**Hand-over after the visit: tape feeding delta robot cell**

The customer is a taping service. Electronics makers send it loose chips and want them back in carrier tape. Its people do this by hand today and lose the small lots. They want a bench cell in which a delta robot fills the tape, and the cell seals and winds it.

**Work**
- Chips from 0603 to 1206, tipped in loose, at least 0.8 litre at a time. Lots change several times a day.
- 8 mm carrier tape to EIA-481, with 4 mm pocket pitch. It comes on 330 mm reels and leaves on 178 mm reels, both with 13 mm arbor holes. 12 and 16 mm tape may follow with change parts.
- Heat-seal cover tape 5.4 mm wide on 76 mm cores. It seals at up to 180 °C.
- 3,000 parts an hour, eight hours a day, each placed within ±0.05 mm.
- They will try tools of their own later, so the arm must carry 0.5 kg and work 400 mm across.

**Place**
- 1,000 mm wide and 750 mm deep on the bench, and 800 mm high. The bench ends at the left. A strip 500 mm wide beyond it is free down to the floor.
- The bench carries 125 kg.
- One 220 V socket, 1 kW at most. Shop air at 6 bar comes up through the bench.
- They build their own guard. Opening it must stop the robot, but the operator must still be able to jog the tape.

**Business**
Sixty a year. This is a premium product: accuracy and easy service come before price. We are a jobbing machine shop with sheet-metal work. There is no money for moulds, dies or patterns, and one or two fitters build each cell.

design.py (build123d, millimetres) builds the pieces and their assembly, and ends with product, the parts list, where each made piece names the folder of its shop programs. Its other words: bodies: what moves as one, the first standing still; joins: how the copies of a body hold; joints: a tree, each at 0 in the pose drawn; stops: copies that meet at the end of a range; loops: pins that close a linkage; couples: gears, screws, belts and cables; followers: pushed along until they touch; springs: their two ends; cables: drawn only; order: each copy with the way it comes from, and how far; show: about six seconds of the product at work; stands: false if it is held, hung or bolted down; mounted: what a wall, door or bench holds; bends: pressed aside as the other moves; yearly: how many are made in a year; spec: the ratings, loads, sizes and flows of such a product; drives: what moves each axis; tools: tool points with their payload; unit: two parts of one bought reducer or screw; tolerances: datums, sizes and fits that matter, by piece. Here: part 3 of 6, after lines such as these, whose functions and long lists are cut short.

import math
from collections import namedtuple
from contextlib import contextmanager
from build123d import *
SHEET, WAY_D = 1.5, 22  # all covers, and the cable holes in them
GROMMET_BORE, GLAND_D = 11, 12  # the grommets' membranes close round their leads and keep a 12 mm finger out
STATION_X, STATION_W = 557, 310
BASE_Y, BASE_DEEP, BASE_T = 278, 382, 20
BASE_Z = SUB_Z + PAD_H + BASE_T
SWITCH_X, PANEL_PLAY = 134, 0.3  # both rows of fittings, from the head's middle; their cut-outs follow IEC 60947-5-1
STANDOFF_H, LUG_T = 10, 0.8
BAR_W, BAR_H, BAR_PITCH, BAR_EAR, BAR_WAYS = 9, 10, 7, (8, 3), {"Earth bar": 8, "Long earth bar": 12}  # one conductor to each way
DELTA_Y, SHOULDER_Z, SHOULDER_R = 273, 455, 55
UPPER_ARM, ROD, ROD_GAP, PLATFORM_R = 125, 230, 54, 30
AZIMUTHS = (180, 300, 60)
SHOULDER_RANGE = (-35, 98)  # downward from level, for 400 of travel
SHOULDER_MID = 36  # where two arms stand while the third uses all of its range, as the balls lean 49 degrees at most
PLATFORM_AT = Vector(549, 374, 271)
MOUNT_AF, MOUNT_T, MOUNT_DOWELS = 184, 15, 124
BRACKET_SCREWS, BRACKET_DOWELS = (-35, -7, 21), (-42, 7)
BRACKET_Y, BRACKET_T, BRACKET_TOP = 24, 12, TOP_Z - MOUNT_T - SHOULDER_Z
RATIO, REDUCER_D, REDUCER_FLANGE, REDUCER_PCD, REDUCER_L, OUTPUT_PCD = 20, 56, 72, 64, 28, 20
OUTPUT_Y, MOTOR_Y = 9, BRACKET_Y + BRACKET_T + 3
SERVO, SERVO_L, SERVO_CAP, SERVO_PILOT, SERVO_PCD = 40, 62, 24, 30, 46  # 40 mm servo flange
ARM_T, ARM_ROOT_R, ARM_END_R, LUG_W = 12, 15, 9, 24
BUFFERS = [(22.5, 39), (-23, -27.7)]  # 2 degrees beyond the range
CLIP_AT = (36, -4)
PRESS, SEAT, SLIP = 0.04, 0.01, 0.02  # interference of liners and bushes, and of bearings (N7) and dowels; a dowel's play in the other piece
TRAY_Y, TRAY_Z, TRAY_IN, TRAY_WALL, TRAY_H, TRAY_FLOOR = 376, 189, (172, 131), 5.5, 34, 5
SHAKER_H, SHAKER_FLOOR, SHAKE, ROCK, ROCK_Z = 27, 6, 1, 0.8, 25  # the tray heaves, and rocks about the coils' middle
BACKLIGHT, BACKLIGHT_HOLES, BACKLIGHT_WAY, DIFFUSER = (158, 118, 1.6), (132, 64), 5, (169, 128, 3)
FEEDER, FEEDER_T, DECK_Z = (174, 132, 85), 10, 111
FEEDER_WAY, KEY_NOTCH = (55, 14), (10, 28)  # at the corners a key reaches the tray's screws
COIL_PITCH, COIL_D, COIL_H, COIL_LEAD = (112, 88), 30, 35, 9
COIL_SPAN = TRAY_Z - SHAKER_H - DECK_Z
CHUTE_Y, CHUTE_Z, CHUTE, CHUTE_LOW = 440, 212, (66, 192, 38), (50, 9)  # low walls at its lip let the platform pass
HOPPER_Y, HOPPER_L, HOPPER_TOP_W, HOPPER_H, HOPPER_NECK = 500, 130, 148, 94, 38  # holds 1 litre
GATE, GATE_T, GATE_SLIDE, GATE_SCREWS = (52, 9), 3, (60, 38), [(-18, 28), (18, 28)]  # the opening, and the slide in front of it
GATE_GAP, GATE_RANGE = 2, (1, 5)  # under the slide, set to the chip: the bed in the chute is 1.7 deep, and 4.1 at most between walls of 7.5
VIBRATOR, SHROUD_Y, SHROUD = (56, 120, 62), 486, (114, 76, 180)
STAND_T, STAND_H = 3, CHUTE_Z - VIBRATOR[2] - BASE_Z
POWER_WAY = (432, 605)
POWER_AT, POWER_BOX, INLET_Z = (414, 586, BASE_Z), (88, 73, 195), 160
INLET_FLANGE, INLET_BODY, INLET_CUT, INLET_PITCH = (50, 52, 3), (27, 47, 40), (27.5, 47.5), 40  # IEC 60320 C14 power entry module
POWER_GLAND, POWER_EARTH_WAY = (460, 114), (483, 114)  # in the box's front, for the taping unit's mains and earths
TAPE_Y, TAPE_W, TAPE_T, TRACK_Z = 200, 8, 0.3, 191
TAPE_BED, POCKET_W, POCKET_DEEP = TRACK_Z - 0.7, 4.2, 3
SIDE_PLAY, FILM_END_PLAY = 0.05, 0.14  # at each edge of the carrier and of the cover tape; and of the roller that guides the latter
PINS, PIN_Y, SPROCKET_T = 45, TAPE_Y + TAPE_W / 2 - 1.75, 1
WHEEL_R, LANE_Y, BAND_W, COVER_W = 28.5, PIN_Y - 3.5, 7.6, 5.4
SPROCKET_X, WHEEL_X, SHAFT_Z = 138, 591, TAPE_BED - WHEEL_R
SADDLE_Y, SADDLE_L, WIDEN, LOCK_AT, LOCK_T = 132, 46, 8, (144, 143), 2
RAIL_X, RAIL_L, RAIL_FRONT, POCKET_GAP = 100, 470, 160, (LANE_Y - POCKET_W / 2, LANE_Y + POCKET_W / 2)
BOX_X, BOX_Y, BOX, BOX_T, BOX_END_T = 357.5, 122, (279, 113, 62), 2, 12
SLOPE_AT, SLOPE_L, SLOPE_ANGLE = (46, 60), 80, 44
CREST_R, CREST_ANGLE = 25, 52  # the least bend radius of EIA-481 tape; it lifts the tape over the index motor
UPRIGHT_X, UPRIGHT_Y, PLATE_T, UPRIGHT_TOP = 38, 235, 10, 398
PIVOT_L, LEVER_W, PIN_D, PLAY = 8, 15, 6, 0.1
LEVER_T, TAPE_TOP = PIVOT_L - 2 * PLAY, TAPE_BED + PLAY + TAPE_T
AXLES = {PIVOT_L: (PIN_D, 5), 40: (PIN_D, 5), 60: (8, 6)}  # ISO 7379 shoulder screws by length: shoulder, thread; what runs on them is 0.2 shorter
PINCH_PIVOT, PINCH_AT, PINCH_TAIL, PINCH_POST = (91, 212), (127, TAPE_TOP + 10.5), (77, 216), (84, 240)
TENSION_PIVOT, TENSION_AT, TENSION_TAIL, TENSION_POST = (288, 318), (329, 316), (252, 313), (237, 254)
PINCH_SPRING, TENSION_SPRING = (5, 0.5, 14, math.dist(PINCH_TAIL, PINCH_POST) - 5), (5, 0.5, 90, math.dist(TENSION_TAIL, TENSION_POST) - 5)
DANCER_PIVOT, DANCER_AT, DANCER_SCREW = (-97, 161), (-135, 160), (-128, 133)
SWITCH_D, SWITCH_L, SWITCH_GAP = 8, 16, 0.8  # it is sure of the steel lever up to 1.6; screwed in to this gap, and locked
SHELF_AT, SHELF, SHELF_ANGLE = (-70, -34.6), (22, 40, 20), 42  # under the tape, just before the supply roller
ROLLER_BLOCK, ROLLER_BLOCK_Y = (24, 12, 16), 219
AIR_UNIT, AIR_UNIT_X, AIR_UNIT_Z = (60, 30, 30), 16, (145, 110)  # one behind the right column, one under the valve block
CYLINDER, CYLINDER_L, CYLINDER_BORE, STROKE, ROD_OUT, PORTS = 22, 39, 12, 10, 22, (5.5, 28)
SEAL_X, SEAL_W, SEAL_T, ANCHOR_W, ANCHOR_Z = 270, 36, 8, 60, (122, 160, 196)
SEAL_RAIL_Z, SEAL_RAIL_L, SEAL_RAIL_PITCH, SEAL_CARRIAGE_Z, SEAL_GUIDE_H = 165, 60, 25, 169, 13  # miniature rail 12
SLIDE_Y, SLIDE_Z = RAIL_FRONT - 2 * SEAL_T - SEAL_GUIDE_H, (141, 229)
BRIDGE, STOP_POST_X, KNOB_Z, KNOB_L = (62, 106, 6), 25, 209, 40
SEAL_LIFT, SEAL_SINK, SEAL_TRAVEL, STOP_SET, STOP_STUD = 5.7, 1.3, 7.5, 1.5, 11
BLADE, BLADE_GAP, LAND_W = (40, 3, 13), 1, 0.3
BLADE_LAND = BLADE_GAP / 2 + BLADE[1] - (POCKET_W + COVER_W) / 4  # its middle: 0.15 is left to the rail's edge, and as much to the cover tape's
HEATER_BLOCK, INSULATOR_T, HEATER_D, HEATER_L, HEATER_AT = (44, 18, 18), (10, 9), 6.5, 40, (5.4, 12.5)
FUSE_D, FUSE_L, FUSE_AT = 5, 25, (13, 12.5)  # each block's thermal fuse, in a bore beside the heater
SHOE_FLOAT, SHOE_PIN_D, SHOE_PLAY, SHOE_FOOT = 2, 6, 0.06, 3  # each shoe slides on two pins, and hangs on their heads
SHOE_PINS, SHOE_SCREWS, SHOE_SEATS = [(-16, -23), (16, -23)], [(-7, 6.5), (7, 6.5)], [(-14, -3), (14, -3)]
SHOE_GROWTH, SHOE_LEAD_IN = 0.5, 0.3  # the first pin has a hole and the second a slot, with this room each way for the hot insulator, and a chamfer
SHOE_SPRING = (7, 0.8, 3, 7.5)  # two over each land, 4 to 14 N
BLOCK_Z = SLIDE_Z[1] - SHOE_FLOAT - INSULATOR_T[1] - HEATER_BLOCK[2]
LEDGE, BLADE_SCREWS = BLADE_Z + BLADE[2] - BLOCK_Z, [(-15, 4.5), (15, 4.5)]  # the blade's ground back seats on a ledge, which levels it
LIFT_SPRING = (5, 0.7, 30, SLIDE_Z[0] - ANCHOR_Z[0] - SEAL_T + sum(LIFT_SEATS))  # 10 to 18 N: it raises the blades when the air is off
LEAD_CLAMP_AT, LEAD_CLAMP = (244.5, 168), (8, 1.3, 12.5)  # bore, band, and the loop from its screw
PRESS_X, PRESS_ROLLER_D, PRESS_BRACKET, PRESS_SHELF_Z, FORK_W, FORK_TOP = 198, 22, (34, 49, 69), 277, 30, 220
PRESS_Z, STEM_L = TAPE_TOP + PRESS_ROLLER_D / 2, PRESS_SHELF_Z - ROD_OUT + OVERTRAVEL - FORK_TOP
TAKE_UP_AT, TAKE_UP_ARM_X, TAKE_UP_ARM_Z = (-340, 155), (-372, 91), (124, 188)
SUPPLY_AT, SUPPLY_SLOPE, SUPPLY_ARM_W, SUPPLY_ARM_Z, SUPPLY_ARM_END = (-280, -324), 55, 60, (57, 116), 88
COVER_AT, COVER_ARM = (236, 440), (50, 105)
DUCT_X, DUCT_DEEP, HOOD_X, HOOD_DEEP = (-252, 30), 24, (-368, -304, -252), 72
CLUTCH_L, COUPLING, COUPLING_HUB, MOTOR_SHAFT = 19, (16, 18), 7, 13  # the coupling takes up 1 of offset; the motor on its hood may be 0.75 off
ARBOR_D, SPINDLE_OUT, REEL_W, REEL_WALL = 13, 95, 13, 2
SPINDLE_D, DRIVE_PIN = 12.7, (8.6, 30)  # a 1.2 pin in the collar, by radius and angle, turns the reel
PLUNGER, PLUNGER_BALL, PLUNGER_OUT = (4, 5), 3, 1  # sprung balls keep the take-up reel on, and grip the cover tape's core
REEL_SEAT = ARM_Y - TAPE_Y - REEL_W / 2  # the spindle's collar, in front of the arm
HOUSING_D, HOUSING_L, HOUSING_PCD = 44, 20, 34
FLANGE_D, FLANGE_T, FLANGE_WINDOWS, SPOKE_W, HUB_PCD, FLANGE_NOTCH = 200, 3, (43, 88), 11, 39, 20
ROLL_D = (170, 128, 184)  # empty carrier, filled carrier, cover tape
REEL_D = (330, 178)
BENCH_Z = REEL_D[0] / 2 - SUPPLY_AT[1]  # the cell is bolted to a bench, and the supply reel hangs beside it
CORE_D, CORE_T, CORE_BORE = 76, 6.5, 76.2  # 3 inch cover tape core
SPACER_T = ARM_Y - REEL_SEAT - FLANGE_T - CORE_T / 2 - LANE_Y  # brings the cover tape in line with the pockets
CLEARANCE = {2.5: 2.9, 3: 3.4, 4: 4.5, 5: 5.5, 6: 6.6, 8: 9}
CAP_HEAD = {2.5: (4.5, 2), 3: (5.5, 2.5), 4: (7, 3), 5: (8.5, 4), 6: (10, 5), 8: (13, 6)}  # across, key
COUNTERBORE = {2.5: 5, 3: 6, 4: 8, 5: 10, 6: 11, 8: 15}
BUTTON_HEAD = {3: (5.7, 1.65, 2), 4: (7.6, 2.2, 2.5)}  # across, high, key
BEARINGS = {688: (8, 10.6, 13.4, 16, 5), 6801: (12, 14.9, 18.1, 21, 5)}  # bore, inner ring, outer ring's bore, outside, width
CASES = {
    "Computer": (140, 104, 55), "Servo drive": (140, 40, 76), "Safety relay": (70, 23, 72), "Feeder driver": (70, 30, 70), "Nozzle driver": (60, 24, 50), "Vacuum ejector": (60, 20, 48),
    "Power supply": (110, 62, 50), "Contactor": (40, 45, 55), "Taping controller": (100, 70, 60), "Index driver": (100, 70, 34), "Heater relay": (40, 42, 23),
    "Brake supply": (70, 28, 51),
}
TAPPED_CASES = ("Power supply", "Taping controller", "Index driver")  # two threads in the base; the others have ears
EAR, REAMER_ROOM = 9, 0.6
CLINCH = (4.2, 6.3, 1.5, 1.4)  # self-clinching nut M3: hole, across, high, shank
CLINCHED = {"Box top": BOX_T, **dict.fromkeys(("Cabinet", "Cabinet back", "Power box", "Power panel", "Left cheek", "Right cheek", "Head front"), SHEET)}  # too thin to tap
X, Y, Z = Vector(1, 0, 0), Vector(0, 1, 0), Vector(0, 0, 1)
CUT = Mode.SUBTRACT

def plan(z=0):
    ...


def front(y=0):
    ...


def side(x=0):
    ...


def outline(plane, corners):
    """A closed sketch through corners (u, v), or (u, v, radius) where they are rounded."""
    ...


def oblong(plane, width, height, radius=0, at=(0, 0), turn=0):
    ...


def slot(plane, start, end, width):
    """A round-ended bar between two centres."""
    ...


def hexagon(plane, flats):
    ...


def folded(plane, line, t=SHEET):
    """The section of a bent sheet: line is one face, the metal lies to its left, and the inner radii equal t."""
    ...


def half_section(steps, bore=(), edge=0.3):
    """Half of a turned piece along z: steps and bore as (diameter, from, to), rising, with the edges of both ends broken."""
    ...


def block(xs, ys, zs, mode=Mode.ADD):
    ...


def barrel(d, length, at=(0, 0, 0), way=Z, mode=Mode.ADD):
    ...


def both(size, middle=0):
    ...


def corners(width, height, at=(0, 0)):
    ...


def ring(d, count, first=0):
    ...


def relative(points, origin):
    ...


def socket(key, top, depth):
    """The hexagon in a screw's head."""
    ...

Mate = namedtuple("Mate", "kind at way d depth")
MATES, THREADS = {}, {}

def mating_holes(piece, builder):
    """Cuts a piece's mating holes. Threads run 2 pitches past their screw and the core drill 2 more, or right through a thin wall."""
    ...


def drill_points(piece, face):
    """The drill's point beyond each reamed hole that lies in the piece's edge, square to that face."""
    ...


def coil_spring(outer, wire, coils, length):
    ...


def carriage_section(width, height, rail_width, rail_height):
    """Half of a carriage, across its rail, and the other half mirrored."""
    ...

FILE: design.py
def lever(piece, pivot, ends, corner=0, holes=()):
    """A lever about its pivot, with round ends or rounded corners; its back is y = 0. A pin in the pocket behind limits its swing"""
    with BuildPart() as arm:
        for x, z in relative(ends, pivot):
            bar = oblong(front(), math.hypot(x, z) + LEVER_W, LEVER_W, corner, (x / 2, z / 2), math.degrees(math.atan2(z, x))) if corner else slot(front(), (0, 0), (x, z), LEVER_W)
            extrude(bar, amount=LEVER_T, dir=-Y)
        barrel(PIN_D, LEVER_T, way=-Y, mode=CUT)
        for point in upright(relative(holes, pivot), 0):
            barrel(2.5, LEVER_T, point, -Y, CUT)
        mating_holes(piece, arm)
    return arm.part


def make_pinch_lever():
    return lever("Pinch lever", PINCH_PIVOT, [PINCH_AT, PINCH_TAIL])


def make_tension_lever():
    return lever("Tension lever", TENSION_PIVOT, [TENSION_AT, TENSION_TAIL], 3, [(TENSION_TAIL[0] - 4, z) for z in both(8, TENSION_TAIL[1] - 0.5)])


def make_dancer_lever():
    return lever("Dancer lever", DANCER_PIVOT, [DANCER_AT], 3)


def shoulder_screw(length):
    """Its shoulder seats on z = 0."""
    with BuildPart() as screw:
        d, size = AXLES[length]
        head, high = {6: (10, 4.5), 8: (13, 5.5)}[d]
        revolve(half_section([(size, -7, 0), (d - 0.04, 0, length), (head, length, length + high)], edge=0.4), Axis.Z)
        socket(d / 2, length + high, 2.5)
    return screw.part


def roller(*steps, end_play=2 * PLAY):
    """The last step ends short of its shoulder screw's length by the end play."""
    with BuildPart() as body:
        d, start, length = steps[-1]
        revolve(half_section([*steps[:-1], (d, start, length - end_play)], AXLES[length][0], 0.5), Axis.Z)
    return body.part


def banded_roller(d, length, band_d, middle, width, **more):
    """A roller with a band that reaches down to the tape between the rails, or with a groove that guides it"""
    start, end = both(width, middle)
    return roller((d, 0, start), (band_d, start, end), (d, end, length), **more)


def make_pinch_roller():
    return banded_roller(19.6, 60, 21, UPRIGHT_Y - PIVOT_L - TAPE_Y, BAND_W)


def make_guide_roller():
    return roller((25, 0, 20), (14, 20, 60))


def make_dancer_roller():
    return roller((12, 0, 60))


def make_supply_roller():
    return roller((22, 0, 16), (12, 16, 44), (22, 44, 60))


def make_tension_roller():
    return roller((16, 0, 40))


def make_brass_roller():
    return banded_roller(14, 40, 13, ROLLER_BLOCK_Y - FILM_END_PLAY / 2 - LANE_Y, COVER_W + 2 * SIDE_PLAY, end_play=FILM_END_PLAY)


def make_press_roller():
    return banded_roller(PRESS_ROLLER_D - 1.6, 40, PRESS_ROLLER_D, 14 - PLAY, BAND_W)


def make_roller_block():
    with BuildPart() as stand:
        block(both(ROLLER_BLOCK[0]), (0, ROLLER_BLOCK[1]), (0, ROLLER_BLOCK[2]))
        mating_holes("Roller block", stand)
    return stand.part


def make_drag_plunger():
    with BuildPart() as plunger:
        revolve(half_section([(3.5, 6 - HOUSING_D / 2, -14), (6, -14, 0)], edge=0.3), Axis.Z)
    return plunger.part


def make_dancer_switch():
    with BuildPart() as switch:  # it senses at z = 0
        revolve(half_section([(SWITCH_D, -SWITCH_L, 0)]), Axis.Z)
    return switch.part


def spring_post(length):
    with BuildPart() as post:
        revolve(half_section([(3, -6, 0), (5, 0, length - 1.5), (3, length - 1.5, length + 1.5), (5, length + 1.5, length + 3)]), Axis.Z)
    return post.part


def make_pinch_spring():
    return coil_spring(*PINCH_SPRING)


def make_tension_spring():
    return coil_spring(*TENSION_SPRING)


# ================================================================ Sealer and press roller

def make_cylinder_body():
    """The rear face is z = 0; the rod comes out at +z, and the ports face +x."""
    with BuildPart() as body:
        extrude(oblong(plan(), CYLINDER, CYLINDER, 1.5), amount=CYLINDER_L)
        barrel(CYLINDER_BORE, 8 + STROKE, (0, 0, 9), mode=CUT)
        barrel(6.04, CYLINDER_L, (0, 0, 12), mode=CUT)
        for y in both(CYLINDER):
            block(both(3), both(3, y), (0, CYLINDER_L), CUT)  # sensor grooves
        mating_holes("Cylinder body", body)
    return body.part


def make_cylinder_rod():
    with BuildPart() as rod:
        end = CYLINDER_L + ROD_OUT
        revolve(half_section([(CYLINDER_BORE - 0.06, 9 + STROKE, 17 + STROKE), (6, 17 + STROKE, end)]), Axis.Z)
        for z in (end - 11, end - 4):
            extrude(hexagon(plan(z), 8), amount=4)
        mating_holes("Cylinder rod", rod)
    return rod.part


def make_air_elbow():
    """An M5 flow control; the 4 mm tube leaves along +x."""
    with BuildPart() as elbow:
        revolve(half_section([(5, -3.5, 0), (8, 0, 3), (9.5, 3, 13), (4, 13, 18), (6, 18, 22)]), Axis.Z)
        barrel(8.5, 14, (0, 0, 8), X)
    return elbow.part

def make_sealer_anchor():
    with BuildPart() as anchor:
        low, waist, top = (z - ANCHOR_Z[0] for z in ANCHOR_Z)
        flank = [(SEAL_W / 2, low), (SEAL_W / 2, waist, 3.5), (ANCHOR_W / 2, waist, 2), (ANCHOR_W / 2, top)]
        extrude(outline(front(), [*flank, *[(-u, *v) for u, *v in flank[::-1]]]), amount=SEAL_T, dir=-Y)
        mating_holes("Sealer anchor", anchor)
    return anchor.part


def make_sealer_foot():
    with BuildPart() as foot:
        block(both(SEAL_W), (-SEAL_GUIDE_H - SEAL_T - CYLINDER, 0), (0, SEAL_T))
        mating_holes("Sealer foot", foot)
    return foot.part


def make_seal_guide():
    with BuildPart() as rail:
        block(both(12), both(SEAL_RAIL_L), (0, 8))
        for x in both(12):
            block(both(2, x), both(SEAL_RAIL_L), (4.5, 6.5), CUT)
        mating_holes("Seal guide", rail)
    return rail.part


def make_seal_carriage():
    with BuildPart() as carriage:
        extrude(outline(front(-17), carriage_section(27, SEAL_GUIDE_H, 12, 8)), amount=34, dir=Y)
        mating_holes("Seal carriage", carriage)
    return carriage.part


def make_sealer_slide():
    with BuildPart() as slide:
        block(both(SEAL_W), (0, SEAL_T), (0, SLIDE_Z[1] - SLIDE_Z[0]))
        barrel(CLEARANCE[4], SEAL_T, (0, 0, KNOB_Z - SLIDE_Z[0]), Y, CUT)
        mating_holes("Sealer slide", slide)
    return slide.part


def make_knob_nut():
    with BuildPart() as nut:
        block(both(SEAL_W), (0, SEAL_T), both(SEAL_T))
        mating_holes("Knob nut", nut)
    return nut.part


def make_blade_knob():
    with BuildPart() as knob:  # its tip is z = 0
        revolve(half_section([(4, 0, KNOB_L), (8, KNOB_L, KNOB_L + 4), (16, KNOB_L + 4, KNOB_L + 10)], edge=0.5), Axis.Z)
    return knob.part


def make_sealer_bridge():
    with BuildPart() as bridge:
        extrude(oblong(plan(), *BRIDGE[:2], 3, (0, BRIDGE[1] / 2)), amount=BRIDGE[2])
        for x, y in SHOE_PINS:  # the blades are set across the tape in these slots
            hanger = BLADE_GAP / 2 + BLADE[1] - y
            for way, more in ((-1, 1.5), (1, WIDEN)):
                extrude(slot(plan(), *[(x, LANE_Y + way * (hanger + shift) - SLIDE_Y) for shift in (-0.3, more)], CLEARANCE[3]), amount=BRIDGE[2], mode=CUT)
        mating_holes("Sealer bridge", bridge)
    return bridge.part


def make_stop_post():
    """It screws into the bridge, whose underside is z = 0, and a nut locks it."""
    with BuildPart() as post:
        revolve(half_section([(9, ANCHOR_Z[2] + SEAL_TRAVEL - SLIDE_Z[1], -STOP_SET), (3, -STOP_SET, 0), (4, 0, STOP_STUD)], edge=0.5), Axis.Z)
        for way in (-1, 1):  # spanner flats
            block((way * 4, way * 5), both(9), (-STOP_SET - 5, -STOP_SET), CUT)
    return post.part


def make_heater_block():
    """The blade's face is y = 0, and the block lies toward -y."""
    with BuildPart() as heater:
        block(both(HEATER_BLOCK[0]), (-HEATER_BLOCK[1], 0), (0, HEATER_BLOCK[2]))
        block(both(HEATER_BLOCK[0]), (0, BLADE[1] - 0.5), (LEDGE, HEATER_BLOCK[2]))
        mating_holes("Heater block", heater)
    return heater.part


def make_insulator():
    """It carries the heater block, and is the shoe's slide."""
    with BuildPart() as insulator:
        length, width, height = HEATER_BLOCK
        top = height + INSULATOR_T[1]
        block(both(length), (-width - INSULATOR_T[0], BLADE[1] - 0.5), (SHOE_FOOT, top))
        block(both(length), (-width, BLADE[1]), (0, height), CUT)
        fixed_pin, (x, y) = SHOE_PINS
        barrel(SHOE_PIN_D, top, (*fixed_pin, top), -Z, CUT)
        extrude(slot(plan(), *[(u, y) for u in both(2 * SHOE_GROWTH, x)], SHOE_PIN_D), amount=top, dir=Z, mode=CUT)
        chamfer(insulator.faces().sort_by(Axis.Z)[0].inner_wires().sort_by(Axis.X)[-1].edges(), SHOE_LEAD_IN)
        for point in level(SHOE_SEATS, top):
            barrel(SHOE_SPRING[0] + 0.5, SHOE_SPRING[3] - SHOE_FLOAT, point, -Z, CUT)
        mating_holes("Insulator", insulator)
    return insulator.part


def make_shoe_pin():
    """Its top, z = 0, is screwed against the bridge."""
    with BuildPart() as pin:
        head = BLOCK_Z + SHOE_FOOT - SLIDE_Z[1]
        revolve(half_section([(8.5, head - 2, head), (SHOE_PIN_D - SHOE_PLAY, head, 0)], edge=0.2), Axis.Z)
        mating_holes("Shoe pin", pin)
    return pin.part


def make_shoe_spring():
    return coil_spring(*SHOE_SPRING)


def make_sealing_blade():
    with BuildPart() as blade:
        block(both(BLADE[0]), (0, BLADE[1]), (0, BLADE[2]))
        for relief in zip((0, BLADE[1]), both(LAND_W, BLADE_LAND)):
            block(both(BLADE[0]), relief, (0, 1.2), CUT)
        mating_holes("Sealing blade", blade)
    return blade.part


def make_cartridge_heater():
    with BuildPart() as heater:
        revolve(half_section([(HEATER_D, 0, HEATER_L), (5, HEATER_L, HEATER_L + 4)]), Axis.Z)
    return heater.part


def make_thermal_fuse():
    with BuildPart() as fuse:
        revolve(half_section([(FUSE_D, 0, FUSE_L)]), Axis.Z)
    return fuse.part


def make_lift_spring():
    return coil_spring(*LIFT_SPRING)


def make_lead_clamp():
    """Its tab lies under z = 0, about its screw; the leads run along y."""
    with BuildPart() as clamp:
        bore, band, reach = LEAD_CLAMP
        loop = (-reach, -5, -bore / 2 - band)
        block((-reach, 3.2), both(10), (-band, 0))
        barrel(bore + 2 * band - 0.2, 10, loop, Y)
        barrel(bore, 10, loop, Y, CUT)
        mating_holes("Lead clamp", clamp)
    return clamp.part


def make_press_bracket():
    """The shelf's top is z = 0, and the back lies on y = 0."""
    with BuildPart() as bracket:
        width, deep, height = PRESS_BRACKET
        extrude(outline(side(-width / 2), [(0, 0), (-deep, 0), (-deep, -SEAL_T), (-SEAL_T, -SEAL_T, 5.5), (-SEAL_T, -height), (0, -height)]), amount=width, dir=X)
        barrel(10.5, SEAL_T, (0, TAPE_Y - UPRIGHT_Y, 0), -Z, CUT)
        mating_holes("Press bracket", bracket)
    return bracket.part


def make_press_stem():
    with BuildPart() as stem:
        revolve(half_section([(4, -6, -1.5), (3, -1.5, 0), (7, 0, STEM_L - 12), (10, STEM_L - 12, STEM_L), (2.2, STEM_L, STEM_L + 1.2), (3, STEM_L + 1.2, STEM_L + 6)], edge=0.4), Axis.Z)
    return stem.part


def make_press_fork():
    """The roller's axis is y; its seat is y = 0. The fork's back slides on the bracket, which keeps it from turning."""
    with BuildPart() as fork:
        top, back = FORK_TOP - PRESS_Z, UPRIGHT_Y - SEAL_T - PLAY - TAPE_Y - 14
        block(both(FORK_W), (-44, 0), (3, top))
        block(both(FORK_W), (0, back), (-8, top))
        barrel(PRESS_ROLLER_D + 2, 44, way=-Y, mode=CUT)
        mating_holes("Press fork", fork)
    return fork.part


# ================================================================ Reels

def make_take_up_arm():
    with BuildPart() as arm:
        (left, low), (right, high) = relative(list(zip(TAKE_UP_ARM_X, TAKE_UP_ARM_Z)), TAKE_UP_AT)
        extrude(outline(front(), [(left, low, 3), (right, low), (right, high), (left, high, 3)]), amount=PLATE_T, dir=Y)
        barrel(18.5, PLATE_T, way=Y, mode=CUT)
        for x, z in relative([*corners(40, 41, (8, 154.5)), (-54, 134), (-54, 175), (-215, 131), (-183, 181)], TAKE_UP_AT):
            barrel(4.2, PLATE_T, (x, 0, z), Y, CUT)
        mating_holes("Take up arm", arm)
    return arm.part


def make_supply_arm():
    with BuildPart() as arm:
        slope, half = math.radians(SUPPLY_SLOPE), SUPPLY_ARM_W / 2
        low, high = (z - SUPPLY_AT[1] for z in SUPPLY_ARM_Z)
        end, across = SUPPLY_ARM_END - SUPPLY_AT[0], half / math.sin(slope)
        edge = (half * math.sin(slope), -half * math.cos(slope))
        shape = [edge, (low / math.tan(slope) + across, low, 6), (end, low, 2), (end, high, 2), (high / math.tan(slope) - across, high, 4), (-edge[0], -edge[1])]
        extrude(outline(front(), shape), amount=PLATE_T, dir=Y)
        barrel(SUPPLY_ARM_W, PLATE_T, way=Y)
        barrel(18.5, PLATE_T, way=Y, mode=CUT)
        for x, z in relative([(-23, 47)], SUPPLY_AT):
            barrel(4.2, PLATE_T, (x, 0, z), Y, CUT)
        mating_holes("Supply arm", arm)
    return arm.part


def make_cover_arm():
    with BuildPart() as arm:
        width, height = COVER_ARM
        extrude(outline(front(), [(-width / 2, width / 2 - height, 3), (width / 2, width / 2 - height, 3), (width / 2, width / 2, 20), (-width / 2, width / 2, 20)]), amount=PLATE_T, dir=Y)
        barrel(18.5, PLATE_T, way=Y, mode=CUT)
        mating_holes("Cover arm", arm)
    return arm.part


def arm_cover(piece, span, deep):
    """A channel that slips over the take-up arm from behind; its lips lie on the arm's edges."""
    with BuildPart() as cover:
        height = TAKE_UP_ARM_Z[1] - TAKE_UP_ARM_Z[0]
        extrude(folded(side(), [(0, height), (deep, height), (deep, 0), (0, 0)]), amount=span[-1] - span[0], dir=X)
        if deep > DUCT_DEEP:  # the hood carries the motor, and tapers to the duct
            knee, end = span[1] - span[0], span[2] - span[0]
            taper = [(knee, deep + SHEET), (knee, deep - SHEET), (end, DUCT_DEEP + SHEET), (end, deep + SHEET)]
            extrude(outline(plan(-SHEET), taper), amount=height + 2 * SHEET, dir=Z, mode=CUT)
            barrel(14, SHEET, (TAKE_UP_AT[0] - span[0], deep, TAKE_UP_AT[1] - TAKE_UP_ARM_Z[0]), Y, CUT)
        mating_holes(piece, cover)
    return cover.part


def make_arm_duct():
    return arm_cover("Arm duct", DUCT_X, DUCT_DEEP)


def make_motor_hood():
    return arm_cover("Motor hood", HOOD_X, HOOD_DEEP)


def make_ball_plunger():
    """Its mouth is z = 0."""
    with BuildPart() as plunger:
        d, length = PLUNGER
        revolve(half_section([(d, -length, 0)], [(0, -length, 1 - length), (PLUNGER_BALL + 0.04, 1 - length, 0)], 0.1), Axis.Z)
    return plunger.part


def make_plunger_ball():
    with BuildPart() as ball:
        Sphere(PLUNGER_BALL / 2)
    return ball.part


def make_reel_spindle():
    """The arm's front face is z = 0; the reel slides on from +z."""
    with BuildPart() as spindle:
        tail = -PLATE_T - HOUSING_L
        revolve(half_section([(12, tail - 9, -PLATE_T), (14.5, -PLATE_T, REEL_SEAT - 4), (30, REEL_SEAT - 4, REEL_SEAT), (SPINDLE_D, REEL_SEAT, SPINDLE_OUT)], edge=1), Axis.Z)
        block(both(12), (5.5, 7), (tail - 7.5, tail - 1.5), CUT)
        mating_holes("Reel spindle", spindle)
    return spindle.part


def make_spindle_housing():
    with BuildPart() as housing:
        _, _, lip, outside, width = BEARINGS[6801]
        revolve(half_section([(HOUSING_D, 0, HOUSING_L)], [(outside - SEAT, 0, width), (lip + 0.4, width, HOUSING_L - width), (outside - SEAT, HOUSING_L - width, HOUSING_L)]), Axis.Z)
        mating_holes("Spindle housing", housing)
    return housing.part


def make_spindle_collar():
    with BuildPart() as collar:
        revolve(half_section([(14.8, 0, 1), (24, 1, 9)], 12, 0.2), Axis.Z)
        mating_holes("Spindle collar", collar)
    return collar.part


def make_slip_clutch():
    with BuildPart() as clutch:
        end = CLUTCH_L + 0.5 + COUPLING_HUB
        revolve(half_section([(14.8, 0, 1), (24, 1, 9), (32, 9, CLUTCH_L), (6, CLUTCH_L, end)], [(12, 0, 9.5), (0, 9.5, end)], 0.2), Axis.Z)
        block((-4, -2.5), both(7), (CLUTCH_L + 1, end), CUT)
        mating_holes("Slip clutch", clutch)
    return clutch.part


def make_shaft_coupling():
    with BuildPart() as coupling:
        d, length = COUPLING
        revolve(half_section([(d, 0, COUPLING_HUB), (d - 0.6, COUPLING_HUB, length - COUPLING_HUB), (d, length - COUPLING_HUB, length)], 6), Axis.Z)
        mating_holes("Shaft coupling", coupling)
    return coupling.part


def make_take_up_motor():
    """Its face is z = 0, and the shaft points to +z."""
    with BuildPart() as motor:
        revolve(half_section([(38, -32, -16), (42, -16, 0)], [(0, -32, -14), (12, -14, -8), (6.04, -8, 0)], 0.6), Axis.Z)
        mating_holes("Take up motor", motor)
    return motor.part


def make_take_up_shaft():
    with BuildPart() as shaft:
        revolve(half_section([(11.5, -13.9, -8.1), (6, -8.1, MOTOR_SHAFT)]), Axis.Z)
        block((-4, -2.5), both(7), (3, MOTOR_SHAFT), CUT)
    return shaft.part


def spoked(plane, d, windows, spokes, spoke_width, radius):
    """A disc with rounded windows between straight spokes."""
    with BuildSketch() as openings:
        Circle(windows[1])
        Circle(windows[0], mode=CUT)
        with PolarLocations(0, spokes):
            Rectangle(d, spoke_width, align=(Align.MIN, Align.CENTER), mode=CUT)
        fillet(openings.vertices(), radius)
    with BuildSketch() as disc:
        Circle(d / 2)
        add(openings.sketch, mode=CUT)
    return plane * disc.sketch


def reel_flange(piece, notched=False):
    with BuildPart() as flange:
        extrude(spoked(plan(), FLANGE_D, FLANGE_WINDOWS, 6, SPOKE_W, 5), amount=FLANGE_T)
        barrel(ARBOR_D + 0.2, FLANGE_T, mode=CUT)
        if notched:  # for the spindle's drive pin
            extrude(slot(plan(), (0, 0), ring(2 * DRIVE_PIN[0], 1, FLANGE_NOTCH)[0], 3), amount=FLANGE_T, mode=CUT)
        mating_holes(piece, flange)
    return flange.part


def make_cover_flange():
    return reel_flange("Cover flange", notched=True)


def make_reel_retainer():
    return reel_flange("Reel retainer")


def make_cover_spacer():
    with BuildPart() as spacer:
        barrel(30, SPACER_T)
        barrel(ARBOR_D + 0.2, SPACER_T, mode=CUT)
        extrude(slot(plan(), (0, 0), (DRIVE_PIN[0], 0), 3), amount=SPACER_T, mode=CUT)
    return spacer.part


def make_cover_core():
    with BuildPart() as core:
        revolve(half_section([(CORE_D, 0, CORE_T)], ARBOR_D, 0.5), Axis.Z)
        barrel(HUB_PCD + 9, 1.5, (0, 0, CORE_T), -Z, CUT)  # clear of the hub's screws
        mating_holes("Cover core", core)
        drill_points("Cover core", Z)
    return core.part


def make_cover_hub():
    with BuildPart() as hub:
        revolve(half_section([(48, 0, 5), (27, 5, 22)], ARBOR_D, 0.6), Axis.Z)
        mating_holes("Cover hub", hub)
    return hub.part


def make_retainer_hub():
    with BuildPart() as hub:
        revolve(half_section([(58, 0, 3), (42, 3, 24)], ARBOR_D, 0.6), Axis.Z)
        mating_holes("Retainer hub", hub)
    return hub.part


def make_thumb_screw():
    with BuildPart() as screw:  # its tip is z = 0
        revolve(half_section([(4, 0, 14), (7, 14, 20), (14, 20, 27)], edge=0.5), Axis.Z)
    return screw.part


def tape_reel(d, hub, windows, spokes, spoke_width, radius, first_slot):
    with BuildPart() as reel:
        for z in (0, REEL_W - REEL_WALL):
            extrude(spoked(plan(z), d, windows, spokes, spoke_width, radius), amount=REEL_WALL)
        barrel(hub, REEL_W)
        revolve(half_section([(hub - 8, REEL_W - 3, REEL_W)], 22, 0), Axis.Z, mode=CUT)
        barrel(ARBOR_D + 0.1, REEL_W, mode=CUT)
        with Locations(plan(REEL_W / 2)), PolarLocations(7.5, 3, first_slot):
            Box(5, 2.2, REEL_W, mode=CUT)  # drive slots
        if d == REEL_D[1]:
            barrel(3, REEL_W, (d / 2 - 5, 0, 0), mode=CUT)  # in the small reel's rim
    return reel.part


def make_take_up_reel():
    return tape_reel(REEL_D[1], 60, (37, 77), 4, 14, 5, DRIVE_PIN[1])


def make_supply_reel():
    return tape_reel(REEL_D[0], 100, (52, 132), 3, 100, 8, DRIVE_PIN[1] - 90)


def tape_roll(bore, d, start, width):
    with BuildPart() as roll:
        revolve(half_section([(d, start, start + width)], bore, 0), Axis.Z)
    return roll.part


def make_filled_roll():
    return tape_roll(60, ROLL_D[1], (REEL_W - TAPE_W) / 2, TAPE_W)


def make_carrier_roll():
    return tape_roll(100, ROLL_D[0], (REEL_W - TAPE_W) / 2, TAPE_W)


def make_cover_roll():
    return tape_roll(98, ROLL_D[2], (CORE_T - COVER_W) / 2, COVER_W)


def make_roll_core():
    return tape_roll(CORE_BORE, 98, 0, CORE_T)


def make_carrier_tape():
    """The run from reel to reel, taut round (x, z, radius)."""
    with BuildPart() as tape:
        crest = Vector(*SLOPE_AT) + Vector(SLOPE_L, SHEET - CREST_R).rotate(Axis.Z, SLOPE_ANGLE)
        wheels = [(*SUPPLY_AT, ROLL_D[0] / 2), (crest.X, crest.Y, CREST_R), (WHEEL_X, SHAFT_Z, -WHEEL_R), (RAIL_X + 2, TAPE_BED - 10, -10), (*DANCER_AT, 6), (*TAKE_UP_AT, -ROLL_D[1] / 2)]
        with BuildSketch(front(-TAPE_W / 2)):
            with BuildLine():
                faces = []
                for gap in (-TAPE_T / 2, TAPE_T / 2):
                    circles = [(Vector(x, z), r + math.copysign(TAPE_T / 2 + PLAY, r) + gap) for x, z, r in wheels]
                    runs = []
                    for (a, r), (b, s) in zip(circles, circles[1:]):
                        out = (b - a).normalized().rotate(Axis.Z, math.degrees(math.acos((r - s) / (b - a).length)))
                        runs.append(Line(a + out * r, b + out * s))
                    for run, after in zip(runs, runs[1:]):
                        TangentArc(run @ 1, after @ 0, tangent=run % 1)
                    faces.append((runs[0] @ 0, runs[-1] @ 1))
                for ends in zip(*faces):
                    Line(*ends)
            make_face()
        extrude(amount=TAPE_W, dir=Y)
        block(both(20, SPROCKET_X), both(1.5, PIN_Y - TAPE_Y), (TAPE_BED, TRACK_Z), CUT)
    return tape.part


def make_sensor_strip():
    with BuildPart() as strip:
        extrude(slot(front(), (0, 0), (96, 0), 12), amount=BOX_T, dir=-Y)
        mating_holes("Sensor strip", strip)
    return strip.part


def make_tape_shelf():
    """Its top is z = 0, and its leg lies on the arm at y = 0."""
    with BuildPart() as shelf:
        width, deep, lip = SHELF
        extrude(folded(side(-width / 2), [(0, -16), (0, 0), (-deep, 0), (-deep, lip)]), amount=width, dir=X)
        mating_holes("Tape shelf", shelf)
    return shelf.part


def make_tape_end_sensor():
    with BuildPart() as sensor:
        extrude(oblong(front(), 16, 40, 3), amount=10, dir=-Y)
        mating_holes("Tape end sensor", sensor)
    return sensor.part


# ================================================================ Standard parts

def cap_screw(d, length):
    with BuildPart() as screw:
        across, key = CAP_HEAD[d]
        revolve(half_section([(d, -length, 0), (across, 0, d)], edge=0.1 * d), Axis.Z)
        socket(key, d, 0.55 * d)
    return screw.part


def button_screw(d, length):
    with BuildPart() as screw:
        across, high, key = BUTTON_HEAD[d]
        revolve(outline(Plane.XZ, [(0, -length), (d / 2 - 0.3, -length), (d / 2, 0.3 - length), (d / 2, 0), (across / 2, 0), (across / 2, 0.3), (0.4 * across, 0.65 * high), (0.23 * across, high), (0, high)]), Axis.Z)
        socket(key, high, 0.7 * high)
    return screw.part


def set_screw(d, length):
    with BuildPart() as screw:
        revolve(half_section([(d, -length, 0)], edge=0.4), Axis.Z)
        socket(d / 2, 0, 1.8)
    return screw.part


def hexagon_nut(d, flats, height):
    with BuildPart() as nut:
        with BuildSketch():
            RegularPolygon(flats / 2, 6, major_radius=False)
            Circle(d / 2, mode=CUT)
        extrude(amount=height)
    return nut.part


def dowel_pin(d, length):
    with BuildPart() as pin:
        revolve(half_section([(d, 0, length)], edge=min(0.3, 0.1 * d)), Axis.Z)
    return pin.part


def bearing_ring(size, outer):
    with BuildPart() as race:
        bore, inner, _, outside, width = BEARINGS[size]
        revolve(half_section([(outside, 0, width)], inner + 0.1, 0.2) if outer else half_section([(inner, 0, width)], bore, 0.2), Axis.Z)
    return race.part


# ================================================================ Layout: every copy's place, its screws, and the order of assembly

Copy = namedtuple("Copy", "piece place body")
COPIES, JOINS, JOINTS, LOOPS, STOPS, SPRINGS = {}, [], [], [], [], []
STEPS, FRAMES = [[]], [Location()]  # the group being built, and the frame that its sizes are given in
HOMES, LUGS, BARS = {}, {}, {}  # the steps among which each copy is put in; each earthed copy's lug; each enclosure's earth bar
# Medium threadlocker goes on all screws of the tray, hopper, arms and platform, and on ball studs, set screws and shoulder screws (1.5 N m).


def at(point, z=Z, x=None):
    return Location(Plane(point, x_dir=x, z_dir=z))


def spot(point):
    return (FRAMES[-1] * Pos(point)).position


def heading(way):
    return spot(way) - spot(Vector())


def listed(vector):
    return [round(v, 4) for v in vector]


def located(point):
    """A point of the cell, above the floor."""
    return listed(point + Z * BENCH_Z)


def step(names, way, travel, **more):
    STEPS[-1].append({"put": names, **({} if "path" in more else {"from": listed(heading(way)), "travel": travel}), **more})


def copy(piece, place, body="frame"):
    name = f"{piece}-{sum(c.piece == piece for c in COPIES.values()) + 1}"
    COPIES[name] = Copy(piece, FRAMES[-1] * (place if isinstance(place, Location) else Pos(place)), body)
    return name


def fit(piece, place, way=Z, body="frame", travel=60, **joins):
    """Puts a copy in from that way; joins as press=copy, glue=copy."""
    name = copy(piece, place, body)
    step([name], way, travel)
    HOMES[name] = STEPS[-1]
    JOINS.extend([name, other, how] for how, other in joins.items())
    return name


def too(piece, place, body="frame"):
    """A further part of the bought unit that was put in last."""
    STEPS[-1][-1]["put"].append(name := copy(piece, place, body))
    return name


@contextmanager
def group(name, way, travel=80, frame=Location(), **more):
    """What is built aside, in that frame, and then put in from that way."""
    FRAMES.append(FRAMES[-1] * frame)
    STEPS.append([])
    yield
    steps = STEPS.pop()
    STEPS[-1].append({"group": name, "steps": steps})
    step(["@" + name], way, travel, **more)
    FRAMES.pop()


def mate(name, kind, point, way, d, depth):
    piece, place, _ = COPIES[name]
    own = place.inverse() * FRAMES[-1] * at(point, way)
    hole = Mate(kind, own.position, Plane(own).z_dir, d, round(depth, 3))
    if not any(h.d == d and (h.at - hole.at).length < 0.01 and h.way.dot(hole.way) > 0.99 for h in MATES.setdefault(piece, [])):
        MATES[piece].append(hole)


def clinch_nut(sheet, point, way):
    """A nut that is pressed into the sheet from behind before the sheet is put in."""
    thickness, steps = CLINCHED[COPIES[sheet].piece], HOMES[sheet]
    if own := next((s for s in steps if s.get("put") == [sheet]), None):
        own["put"] = [f"@{sheet} with nuts"]
        steps.insert(steps.index(own), {"group": f"{sheet} with nuts", "steps": [{"put": [sheet]}]})
    mate(sheet, "plain", point, way, CLINCH[0], thickness)
    STEPS.append(next(s for s in steps if s.get("group") == f"{sheet} with nuts")["steps"])
    fit("Clinch nut", at(point + way * thickness, way), way, travel=3, press=sheet)  # the sheet flows into its knurl and groove
    STEPS.pop()


def screws(size, through, into, points, way, grip, sunk=0, kind="Screw", slotted=False):
    """Screws that enter at points along way, pass grip of the pieces through, and are tapped into the last piece."""
    d, length = (float(n) for n in size[1:].split("x"))
    names = []
    for point in map(Vector, points):
        for name in [] if slotted else [through] if isinstance(through, str) else through:
            mate(name, "plain", point, way, CLEARANCE[d], grip)
        if sunk:
            mate(through if isinstance(through, str) else through[0], "plain", point, way, COUNTERBORE[d], sunk)
        if COPIES[into].piece in CLINCHED:
            clinch_nut(into, point + way * grip, way)
        else:
            mate(into, "tapped", point + way * grip, way, d, length + sunk - grip)
        names.append(copy(f"{kind} {size}", at(point + way * sunk, -way), COPIES[into].body))
    step(names, -way, length + sunk + 2)
    return names


def buttons(size, through, into, points, way, grip=SHEET, **more):
    return screws(size, through, into, points, way, grip, kind="Button screw", **more)


def rail_screws(size, rail, into, holes, way, high=8, sunk=4.5):
    """A short profile rail is held by the outer two of its three holes; the middle one lies under its carriage."""
    screws(size, rail, into, holes[::2], way, high, sunk)
    for d, depth in ((CLEARANCE[3], high), (COUNTERBORE[3], sunk)):
        mate(rail, "plain", holes[1], way, d, depth)


def threaded(piece, into, place, d, bite, body=None, mouth=0, travel=30):
    """A piece with a thread of its own, screwed in along its -z; the thread's hole opens at mouth along its z."""
    plane = Plane(place)
    mate(into, "tapped", plane.origin + plane.z_dir * mouth, -plane.z_dir, d, bite)
    return fit(piece, place, plane.z_dir, body or COPIES[into].body, travel)


def set_screws(size, into, tip, out, wall):
    """A set screw whose tip bears at tip, in a wall of that thickness."""
    d, length = (float(n) for n in size[1:].split("x"))
    return threaded(f"Set screw {size}", into, at(Vector(tip) + out * length, out), d, wall, mouth=wall - length, travel=wall + 3)


def dowel(size, tight, point, way, depth, loose=None):
    """A pin pressed depth into a reamed hole at point; the rest of it locates the other piece."""
    d, length = (float(n) for n in size.split("x"))
    mate(tight, "reamed", point, way, d - SEAT, depth)
    if loose:
        locates(loose, point, -way, d, length - depth)
    return fit(f"Dowel {size}", at(Vector(point) + way * depth, -way), -way, COPIES[tight].body, depth + 3, press=tight)


def locates(name, point, way, d, proud):
    """The hole that slips over a dowel."""
    mate(name, "reamed", point, way, d + SLIP, proud + 1)


def plunger(into, mouth, way, out):
    """A ball plunger, pressed in with its mouth there; its ball stands out so far."""
    body = COPIES[into].body
    fit("Ball plunger", at(mouth, way), way, body, 10, press=into)
    return too("Plunger ball", Vector(mouth) + way * (out - PLUNGER_BALL / 2), body)


def bearing(size, housing, mouth, way, body, seat=True):
    """A ball bearing pressed in flush at mouth, along way."""
    if seat:
        mate(housing, "reamed", mouth, way, BEARINGS[size][3] - SEAT, BEARINGS[size][4])
    fit(f"Bearing {size} outer", at(mouth, way), -way, travel=15, press=housing)
    return too(f"Bearing {size} inner", at(mouth, way), body)


def joint(name, kind, on, moves, point, axis, **more):
    JOINTS.append({"name": name, "type": kind, "on": on, "moves": moves, "at": located(spot(point)), "axis": listed(heading(axis)), **more})


def level(points, z):
    return [(x, y, z) for x, y in points]


def upright(points, y):
    return [(x, y, z) for x, z in points]


def install(piece, into, point, way=Z, along=Y):
    """A cased unit, on its two ears or by the threads in its base."""
    length, _, height = CASES[piece]
    name = fit(piece, at(point, way, along), way, travel=20 + height)
    if piece in TAPPED_CASES:
        buttons("M3x6", into, name, [Vector(point) + along * k - way * SHEET for k in both(length - 2 * EAR)], way)
    else:
        screws("M3x8", name, into, [Vector(point) + along * k + way * 2 for k in both(length + EAR)], -way, 2)
    return name


def air_unit(into, point, way):
    """Shut-off valve, filter and regulator, upright on a wall that looks along way."""
    unit = fit("Air unit", at(point, way, Z.cross(way)), way, travel=40)
    screws("M3x30", unit, into, [Vector(point) + Z * k + way * AIR_UNIT[2] for k in both(18)], -way, AIR_UNIT[2], 6)


def earth(into, point, sheet=0, stud=False, way=Z, toward=-X):
    """The protective conductor's own screw, on bare metal: tapped into a plate, with a nut through a sheet, or a welded stud"""
    FRAMES.append(FRAMES[-1] * at(point, way, -toward))
    point = Vector()
    if stud:
        fit("Weld stud", point, travel=12, weld=into)
        point += Z
    elif sheet:
        mate(into, "plain", point, -Z, CLEARANCE[4], sheet)
        fit("Button screw M4x10", at(point - Z * sheet, -Z), -Z, travel=15)
    lug = LUGS[into] = fit("Earth lug", Location(point, (0, 0, 90)), travel=12)
    fit("Lock washer", point + Z * LUG_T, travel=12)
    if sheet or stud:
        fit("Nut M4", point + Z * 2 * LUG_T, travel=12)
    else:
        screws("M4x10", lug, into, [point + Z * 2 * LUG_T], -Z, 2 * LUG_T, slotted=True)
    FRAMES.pop()


def earth_bar(enclosure, into, point, way=Z, along=X, piece="Earth bar"):
    bar = BARS[enclosure] = fit(piece, at(point, way, along), way, travel=15)
    screws("M3x8", bar, into, [Vector(point) + along * k + way * BAR_EAR[1] for k in both(BAR_WAYS[piece] * BAR_PITCH + BAR_EAR[0])], -way, BAR_EAR[1])


def grommet(point, way, sheet=SHEET):
    """In a hole of a sheet whose face is at point and looks along way."""
    fit("Grommet" if sheet == SHEET else "Wide grommet", at(point, way), way, travel=10)


def shoulder_angles(platform):
    """Each arm's angle below level, for the platform at that point."""
    angles = []
    for azimuth in AZIMUTHS:
        u, v, z = (platform - Vector(STATION_X, DELTA_Y, SHOULDER_Z)).rotate(Axis.Z, -azimuth) + X * (PLATFORM_R - SHOULDER_R)
        reach = math.hypot(u, z)
        angles.append(math.degrees(math.atan2(-z, u) - math.acos((UPPER_ARM**2 + reach**2 + v**2 - ROD**2) / (2 * UPPER_ARM * reach))))
    return angles


POSE = shoulder_angles(PLATFORM_AT)

def lay_feeder(base):
    walls = []
    for way in (-1, 1):
        x = STATION_X + way * (FEEDER[0] - FEEDER_T) / 2
        walls.append(fit("Feeder side", (x, TRAY_Y, BASE_Z), travel=20))
        screws("M5x25", base, walls[-1], [(x, y, BASE_Z - BASE_T) for y in both(90, TRAY_Y)], Z, BASE_T, 6)
    with group("shaker", Z, 100, Pos(STATION_X, TRAY_Y, DECK_Z)):
        deck, coils = fit("Feeder deck", (0, 0, 0)), []
        for x, y in corners(*COIL_PITCH):
            stator = fit("Coil stator", (x, y, 0))
            coils.append(too("Voice coil", (x, y, 0), "tray"))
            screws("M4x16", deck, stator, [(x, y, -FEEDER_T)], Z, FEEDER_T)
            spring = fit("Tray spring", (x, y, 0))
            SPRINGS.append({"copy": spring, "from": ["frame", located(spot((x, y, 0)))], "to": ["tray", located(spot((x, y, COIL_SPAN)))]})
        frame, floor = fit("Shaker frame", (0, 0, COIL_SPAN), body="tray"), COIL_SPAN + SHAKER_FLOOR
        for coil, point in zip(coils, level(corners(*COIL_PITCH), floor)):
            screws("M3x8", frame, coil, [point], -Z, SHAKER_FLOOR, 3.3)
        board = fit("Backlight board", (0, 0, floor), body="tray")
        screws("M3x6", board, frame, level(corners(*BACKLIGHT_HOLES), floor + BACKLIGHT[2]), -Z, BACKLIGHT[2])
        fit("Diffuser", (0, 0, COIL_SPAN + SHAKER_H - DIFFUSER[2]), body="tray")
        with group("tray", Z, 60, Pos(0, 0, TRAY_Z - DECK_Z)):
            tray, inserts = fit("Tray", (0, 0, 0), body="tray"), []
            for point in level(corners(*TRAY_IN), 0):
                mate(tray, "plain", point, Z, 4, 8)
                inserts.append(fit("Insert M3x6", at(point, -Z), -Z, "tray", 8, press=tray))
        for insert, point in zip(inserts, level(corners(*TRAY_IN), COIL_SPAN)):
            screws("M3x30", frame, insert, [point], Z, SHAKER_H, 3.5)
        # Front and rear coils out of phase rock the tray, which walks the parts forward or back
        joint("tray shake", "turn-slide", "frame", "tray", (0, 0, ROCK_Z), Z, about=listed(X), range={"slide": [-SHAKE, SHAKE], "turn": [-ROCK, ROCK]})
        STOPS.extend({"joint": "tray shake.slide", "at": end, "between": [coils[0], "Coil stator-1"]} for end in (-SHAKE, SHAKE))
    for wall, way in zip(walls, (-1, 1)):
        screws("M4x16", wall, deck, [(STATION_X + way * FEEDER[0] / 2, y, DECK_Z - FEEDER_T / 2) for y in both(50, TRAY_Y)], X * -way, FEEDER_T, 4.5)
    for way in (-1, 1):
        face = TRAY_Y + way * (FEEDER[1] / 2 + SHEET)
        cover = fit("Feeder cover", Location((STATION_X, face, BASE_Z), (0, 0, 90 + 90 * way)), Y * way, travel=20)
        grommet((STATION_X - way * FEEDER_WAY[0], face, BASE_Z + FEEDER_WAY[1]), Y * way)
        for wall, x in zip(walls, both(FEEDER[0] - FEEDER_T, STATION_X)):
            buttons("M3x6", cover, wall, [(x, face, BASE_Z + z) for z in (18, 48)], Y * -way)


def lay_hopper(base):
    middle = HOPPER_Y + HOPPER_L / 2
    shroud = fit("Hopper shroud", at((STATION_X, SHROUD_Y, BASE_Z), Y, -X))
    screws("M4x8", shroud, base, [(x, SHROUD_Y + 11, BASE_Z + SHEET) for x in both(88, STATION_X)], -Z, SHEET)
    with group("hopper", Y, 200, Pos(STATION_X, middle, BASE_Z)):
        stand = fit("Hopper stand", (0, 0, 0))
        vibrator = fit("Hopper vibrator", (0, 0, STAND_H))
        screws("M4x12", stand, vibrator, level(corners(24, 100), STAND_H - STAND_T), Z, STAND_T)
        floor = CHUTE_Z - BASE_Z
        chute = fit("Hopper chute", (0, CHUTE_Y - middle, floor))
        with group("trough", Z, 60, Pos(0, -HOPPER_L / 2, floor + SHEET)):
            trough = fit("Hopper trough", (0, 0, 0))
            gate = fit("Hopper gate", (0, 0, 0), -Y, weld=trough)  # TIG, polished
            fit("Hopper back", at((0, HOPPER_L, 0), Y, -X), Y, weld=trough)
            slide = fit("Gate slide", (0, -GATE_T, GATE_GAP), -Y, "gate", 20)
            screw, _ = buttons("M3x5", slide, gate, upright(GATE_SCREWS, -GATE_T - SHEET), Y, slotted=True)
            ends = [gap - GATE_GAP for gap in GATE_RANGE]
            joint("gate", "slide", "frame", "gate", (0, -GATE_T, GATE_SCREWS[0][1]), Z, range=ends, holds_by=[screw, slide])
            STOPS.extend({"joint": "gate", "at": end, "between": [screw, slide]} for end in ends)
        buttons("M4x10", [trough, chute], vibrator, level(corners(30, 70), floor + 2 * SHEET), -Z, 2 * SHEET)
    screws("M4x10", stand, base, level(corners(VIBRATOR[0] + 36, 50, (STATION_X, middle - 12)), BASE_Z + STAND_T), -Z, STAND_T)


def lay_power_box(base):
    x, y, z = POWER_AT
    width, deep, _ = POWER_BOX
    with group("power box", Z, 20):
        box = fit("Power box", at((x + width, y, z), Y, -X))
        earth(box, (x + 66, y + SHEET, z + 180), stud=True, way=Y)
        earth_bar("power box", box, (x + 13, y + SHEET, z + 147), Y, Z)
    screws("M3x16", base, box, level(corners(56, 36, (x + width / 2, y + deep / 2)), z - BASE_T), Z, BASE_T, 7)
    grommet((*POWER_WAY, z + POWER_BOX[2]), Z)
    grommet(*upright([POWER_EARTH_WAY], y), -Y)
    gland, = upright([POWER_GLAND], y)
    mate(box, "plain", gland, Y, GLAND_D + PANEL_PLAY, SHEET)
    panel_fitting("Mains gland", gland, -Y, GLAND_D)
    breaker = fit("Mains breaker", at((x + width - 31, y, z + 138), -Y, X), -Y, travel=30)
    screws("M3x8", box, breaker, [(x + width - 31 + k, y + SHEET, z + 138) for k in both(46)], -Y, SHEET)
    with group("power panel", -Z, frame=at((x + SHEET, y + deep, z + SHEET), -Y, X)):
        panel, middle = fit("Power panel", (0, 0, 0)), width / 2 - SHEET
        install("Power supply", panel, (middle, 70, SHEET))
        earth(panel, (middle - 30, INLET_Z + 24, SHEET), SHEET, toward=-Y)
        inlet = fit("Mains inlet", at((middle, INLET_Z, 0), -Z, X), -Z)
        buttons("M3x8", inlet, panel, [(middle + k, INLET_Z, -INLET_FLANGE[2]) for k in both(INLET_PITCH)], Z, INLET_FLANGE[2])
    for face, way in ((x, X), (x + width, -X)):
        buttons("M3x5", box, panel, [(face, y + deep - 10, z + k) for k in (30, 175)], way)


def lay_drive(number, azimuth, angle, mount):
    """A shoulder: reducer, bracket, servo and upper arm, joined on the bench."""
    arm_body, rotor_body = f"arm {number}", f"rotor {number}"
    with group(f"drive {number}", -Z, 130, Location((STATION_X, DELTA_Y, SHOULDER_Z), (0, 0, azimuth)) * Pos(SHOULDER_R, 0, 0)):
        bracket, middle = fit("Drive bracket", (0, BRACKET_Y, 0)), BRACKET_Y + BRACKET_T / 2
        for x in BRACKET_DOWELS:
            dowel("4x10", bracket, (x, middle, BRACKET_TOP), -Z, 5, mount)
        face = at((0, MOTOR_Y, 0), Y, -X)
        housing = fit("Reducer housing", face, Y)
        too("Reducer bearing", face)
        too("Reducer sun", face, rotor_body)
        output = too("Reducer output", face * Rot(0, 0, angle), arm_body)
        screws("M3x10", housing, bracket, upright(ring(REDUCER_PCD, 6, 30), MOTOR_Y), -Y, 3)
        case = fit("Servo case", face, Y)
        for piece in ("Servo cap", "Servo stator", "Servo brake", "Servo encoder"):
            too(piece, face)
        for z in (3, 44):
            too("Servo bearing", face * Pos(0, 0, z))
        too("Servo rotor", face, rotor_body)
        screws("M4x12", case, housing, upright(ring(SERVO_PCD, 2, 135), MOTOR_Y + 5), -Y, 5)
        FRAMES.append(FRAMES[-1] * Rot(0, angle, 0))
        with group(f"{arm_body} with dowel", -Y, 30):  # the pin is pressed in with the arm on the anvil, and slips into the reducer
            arm = fit("Upper arm", (0, 0, 0), body=arm_body)
            dowel("3x8", arm, (-OUTPUT_PCD / 2, OUTPUT_Y, 0), -Y, 4, output)
        screws("M3x16", arm, output, upright(ring(OUTPUT_PCD, 4, 45), -ARM_T / 2), Y, ARM_T / 2 + OUTPUT_Y, 3.3)
        elbow = spot((UPPER_ARM, 0, 0))
        FRAMES.pop()
        for point in upright(BUFFERS, BRACKET_Y):
            threaded("Buffer", bracket, at(point, -Y), 8, 10)
        if number == 2:  # the nozzle motor's lead follows this arm
            clip = fit("Cable clip", (CLIP_AT[0], BRACKET_Y, CLIP_AT[1]), -Y, travel=8)
            buttons("M3x6", clip, bracket, [(CLIP_AT[0] - 1, BRACKET_Y - 2, CLIP_AT[1])], Y, 2)
        low, high = (round(end - angle, 1) for end in SHOULDER_RANGE)
        joint(f"shoulder {number}", "hinge", "frame", arm_body, (0, 0, 0), Y, range=[low, high], after={f"shoulder {k}": round(SHOULDER_MID - a, 1) for k, a in enumerate(POSE, 1) if k != number})
        joint(rotor_body, "hinge", "frame", rotor_body, (0, MOTOR_Y, 0), Y)
        tops = [spot((x, middle, BRACKET_TOP + MOUNT_T)) for x in BRACKET_SCREWS]
    return bracket, arm, elbow, tops
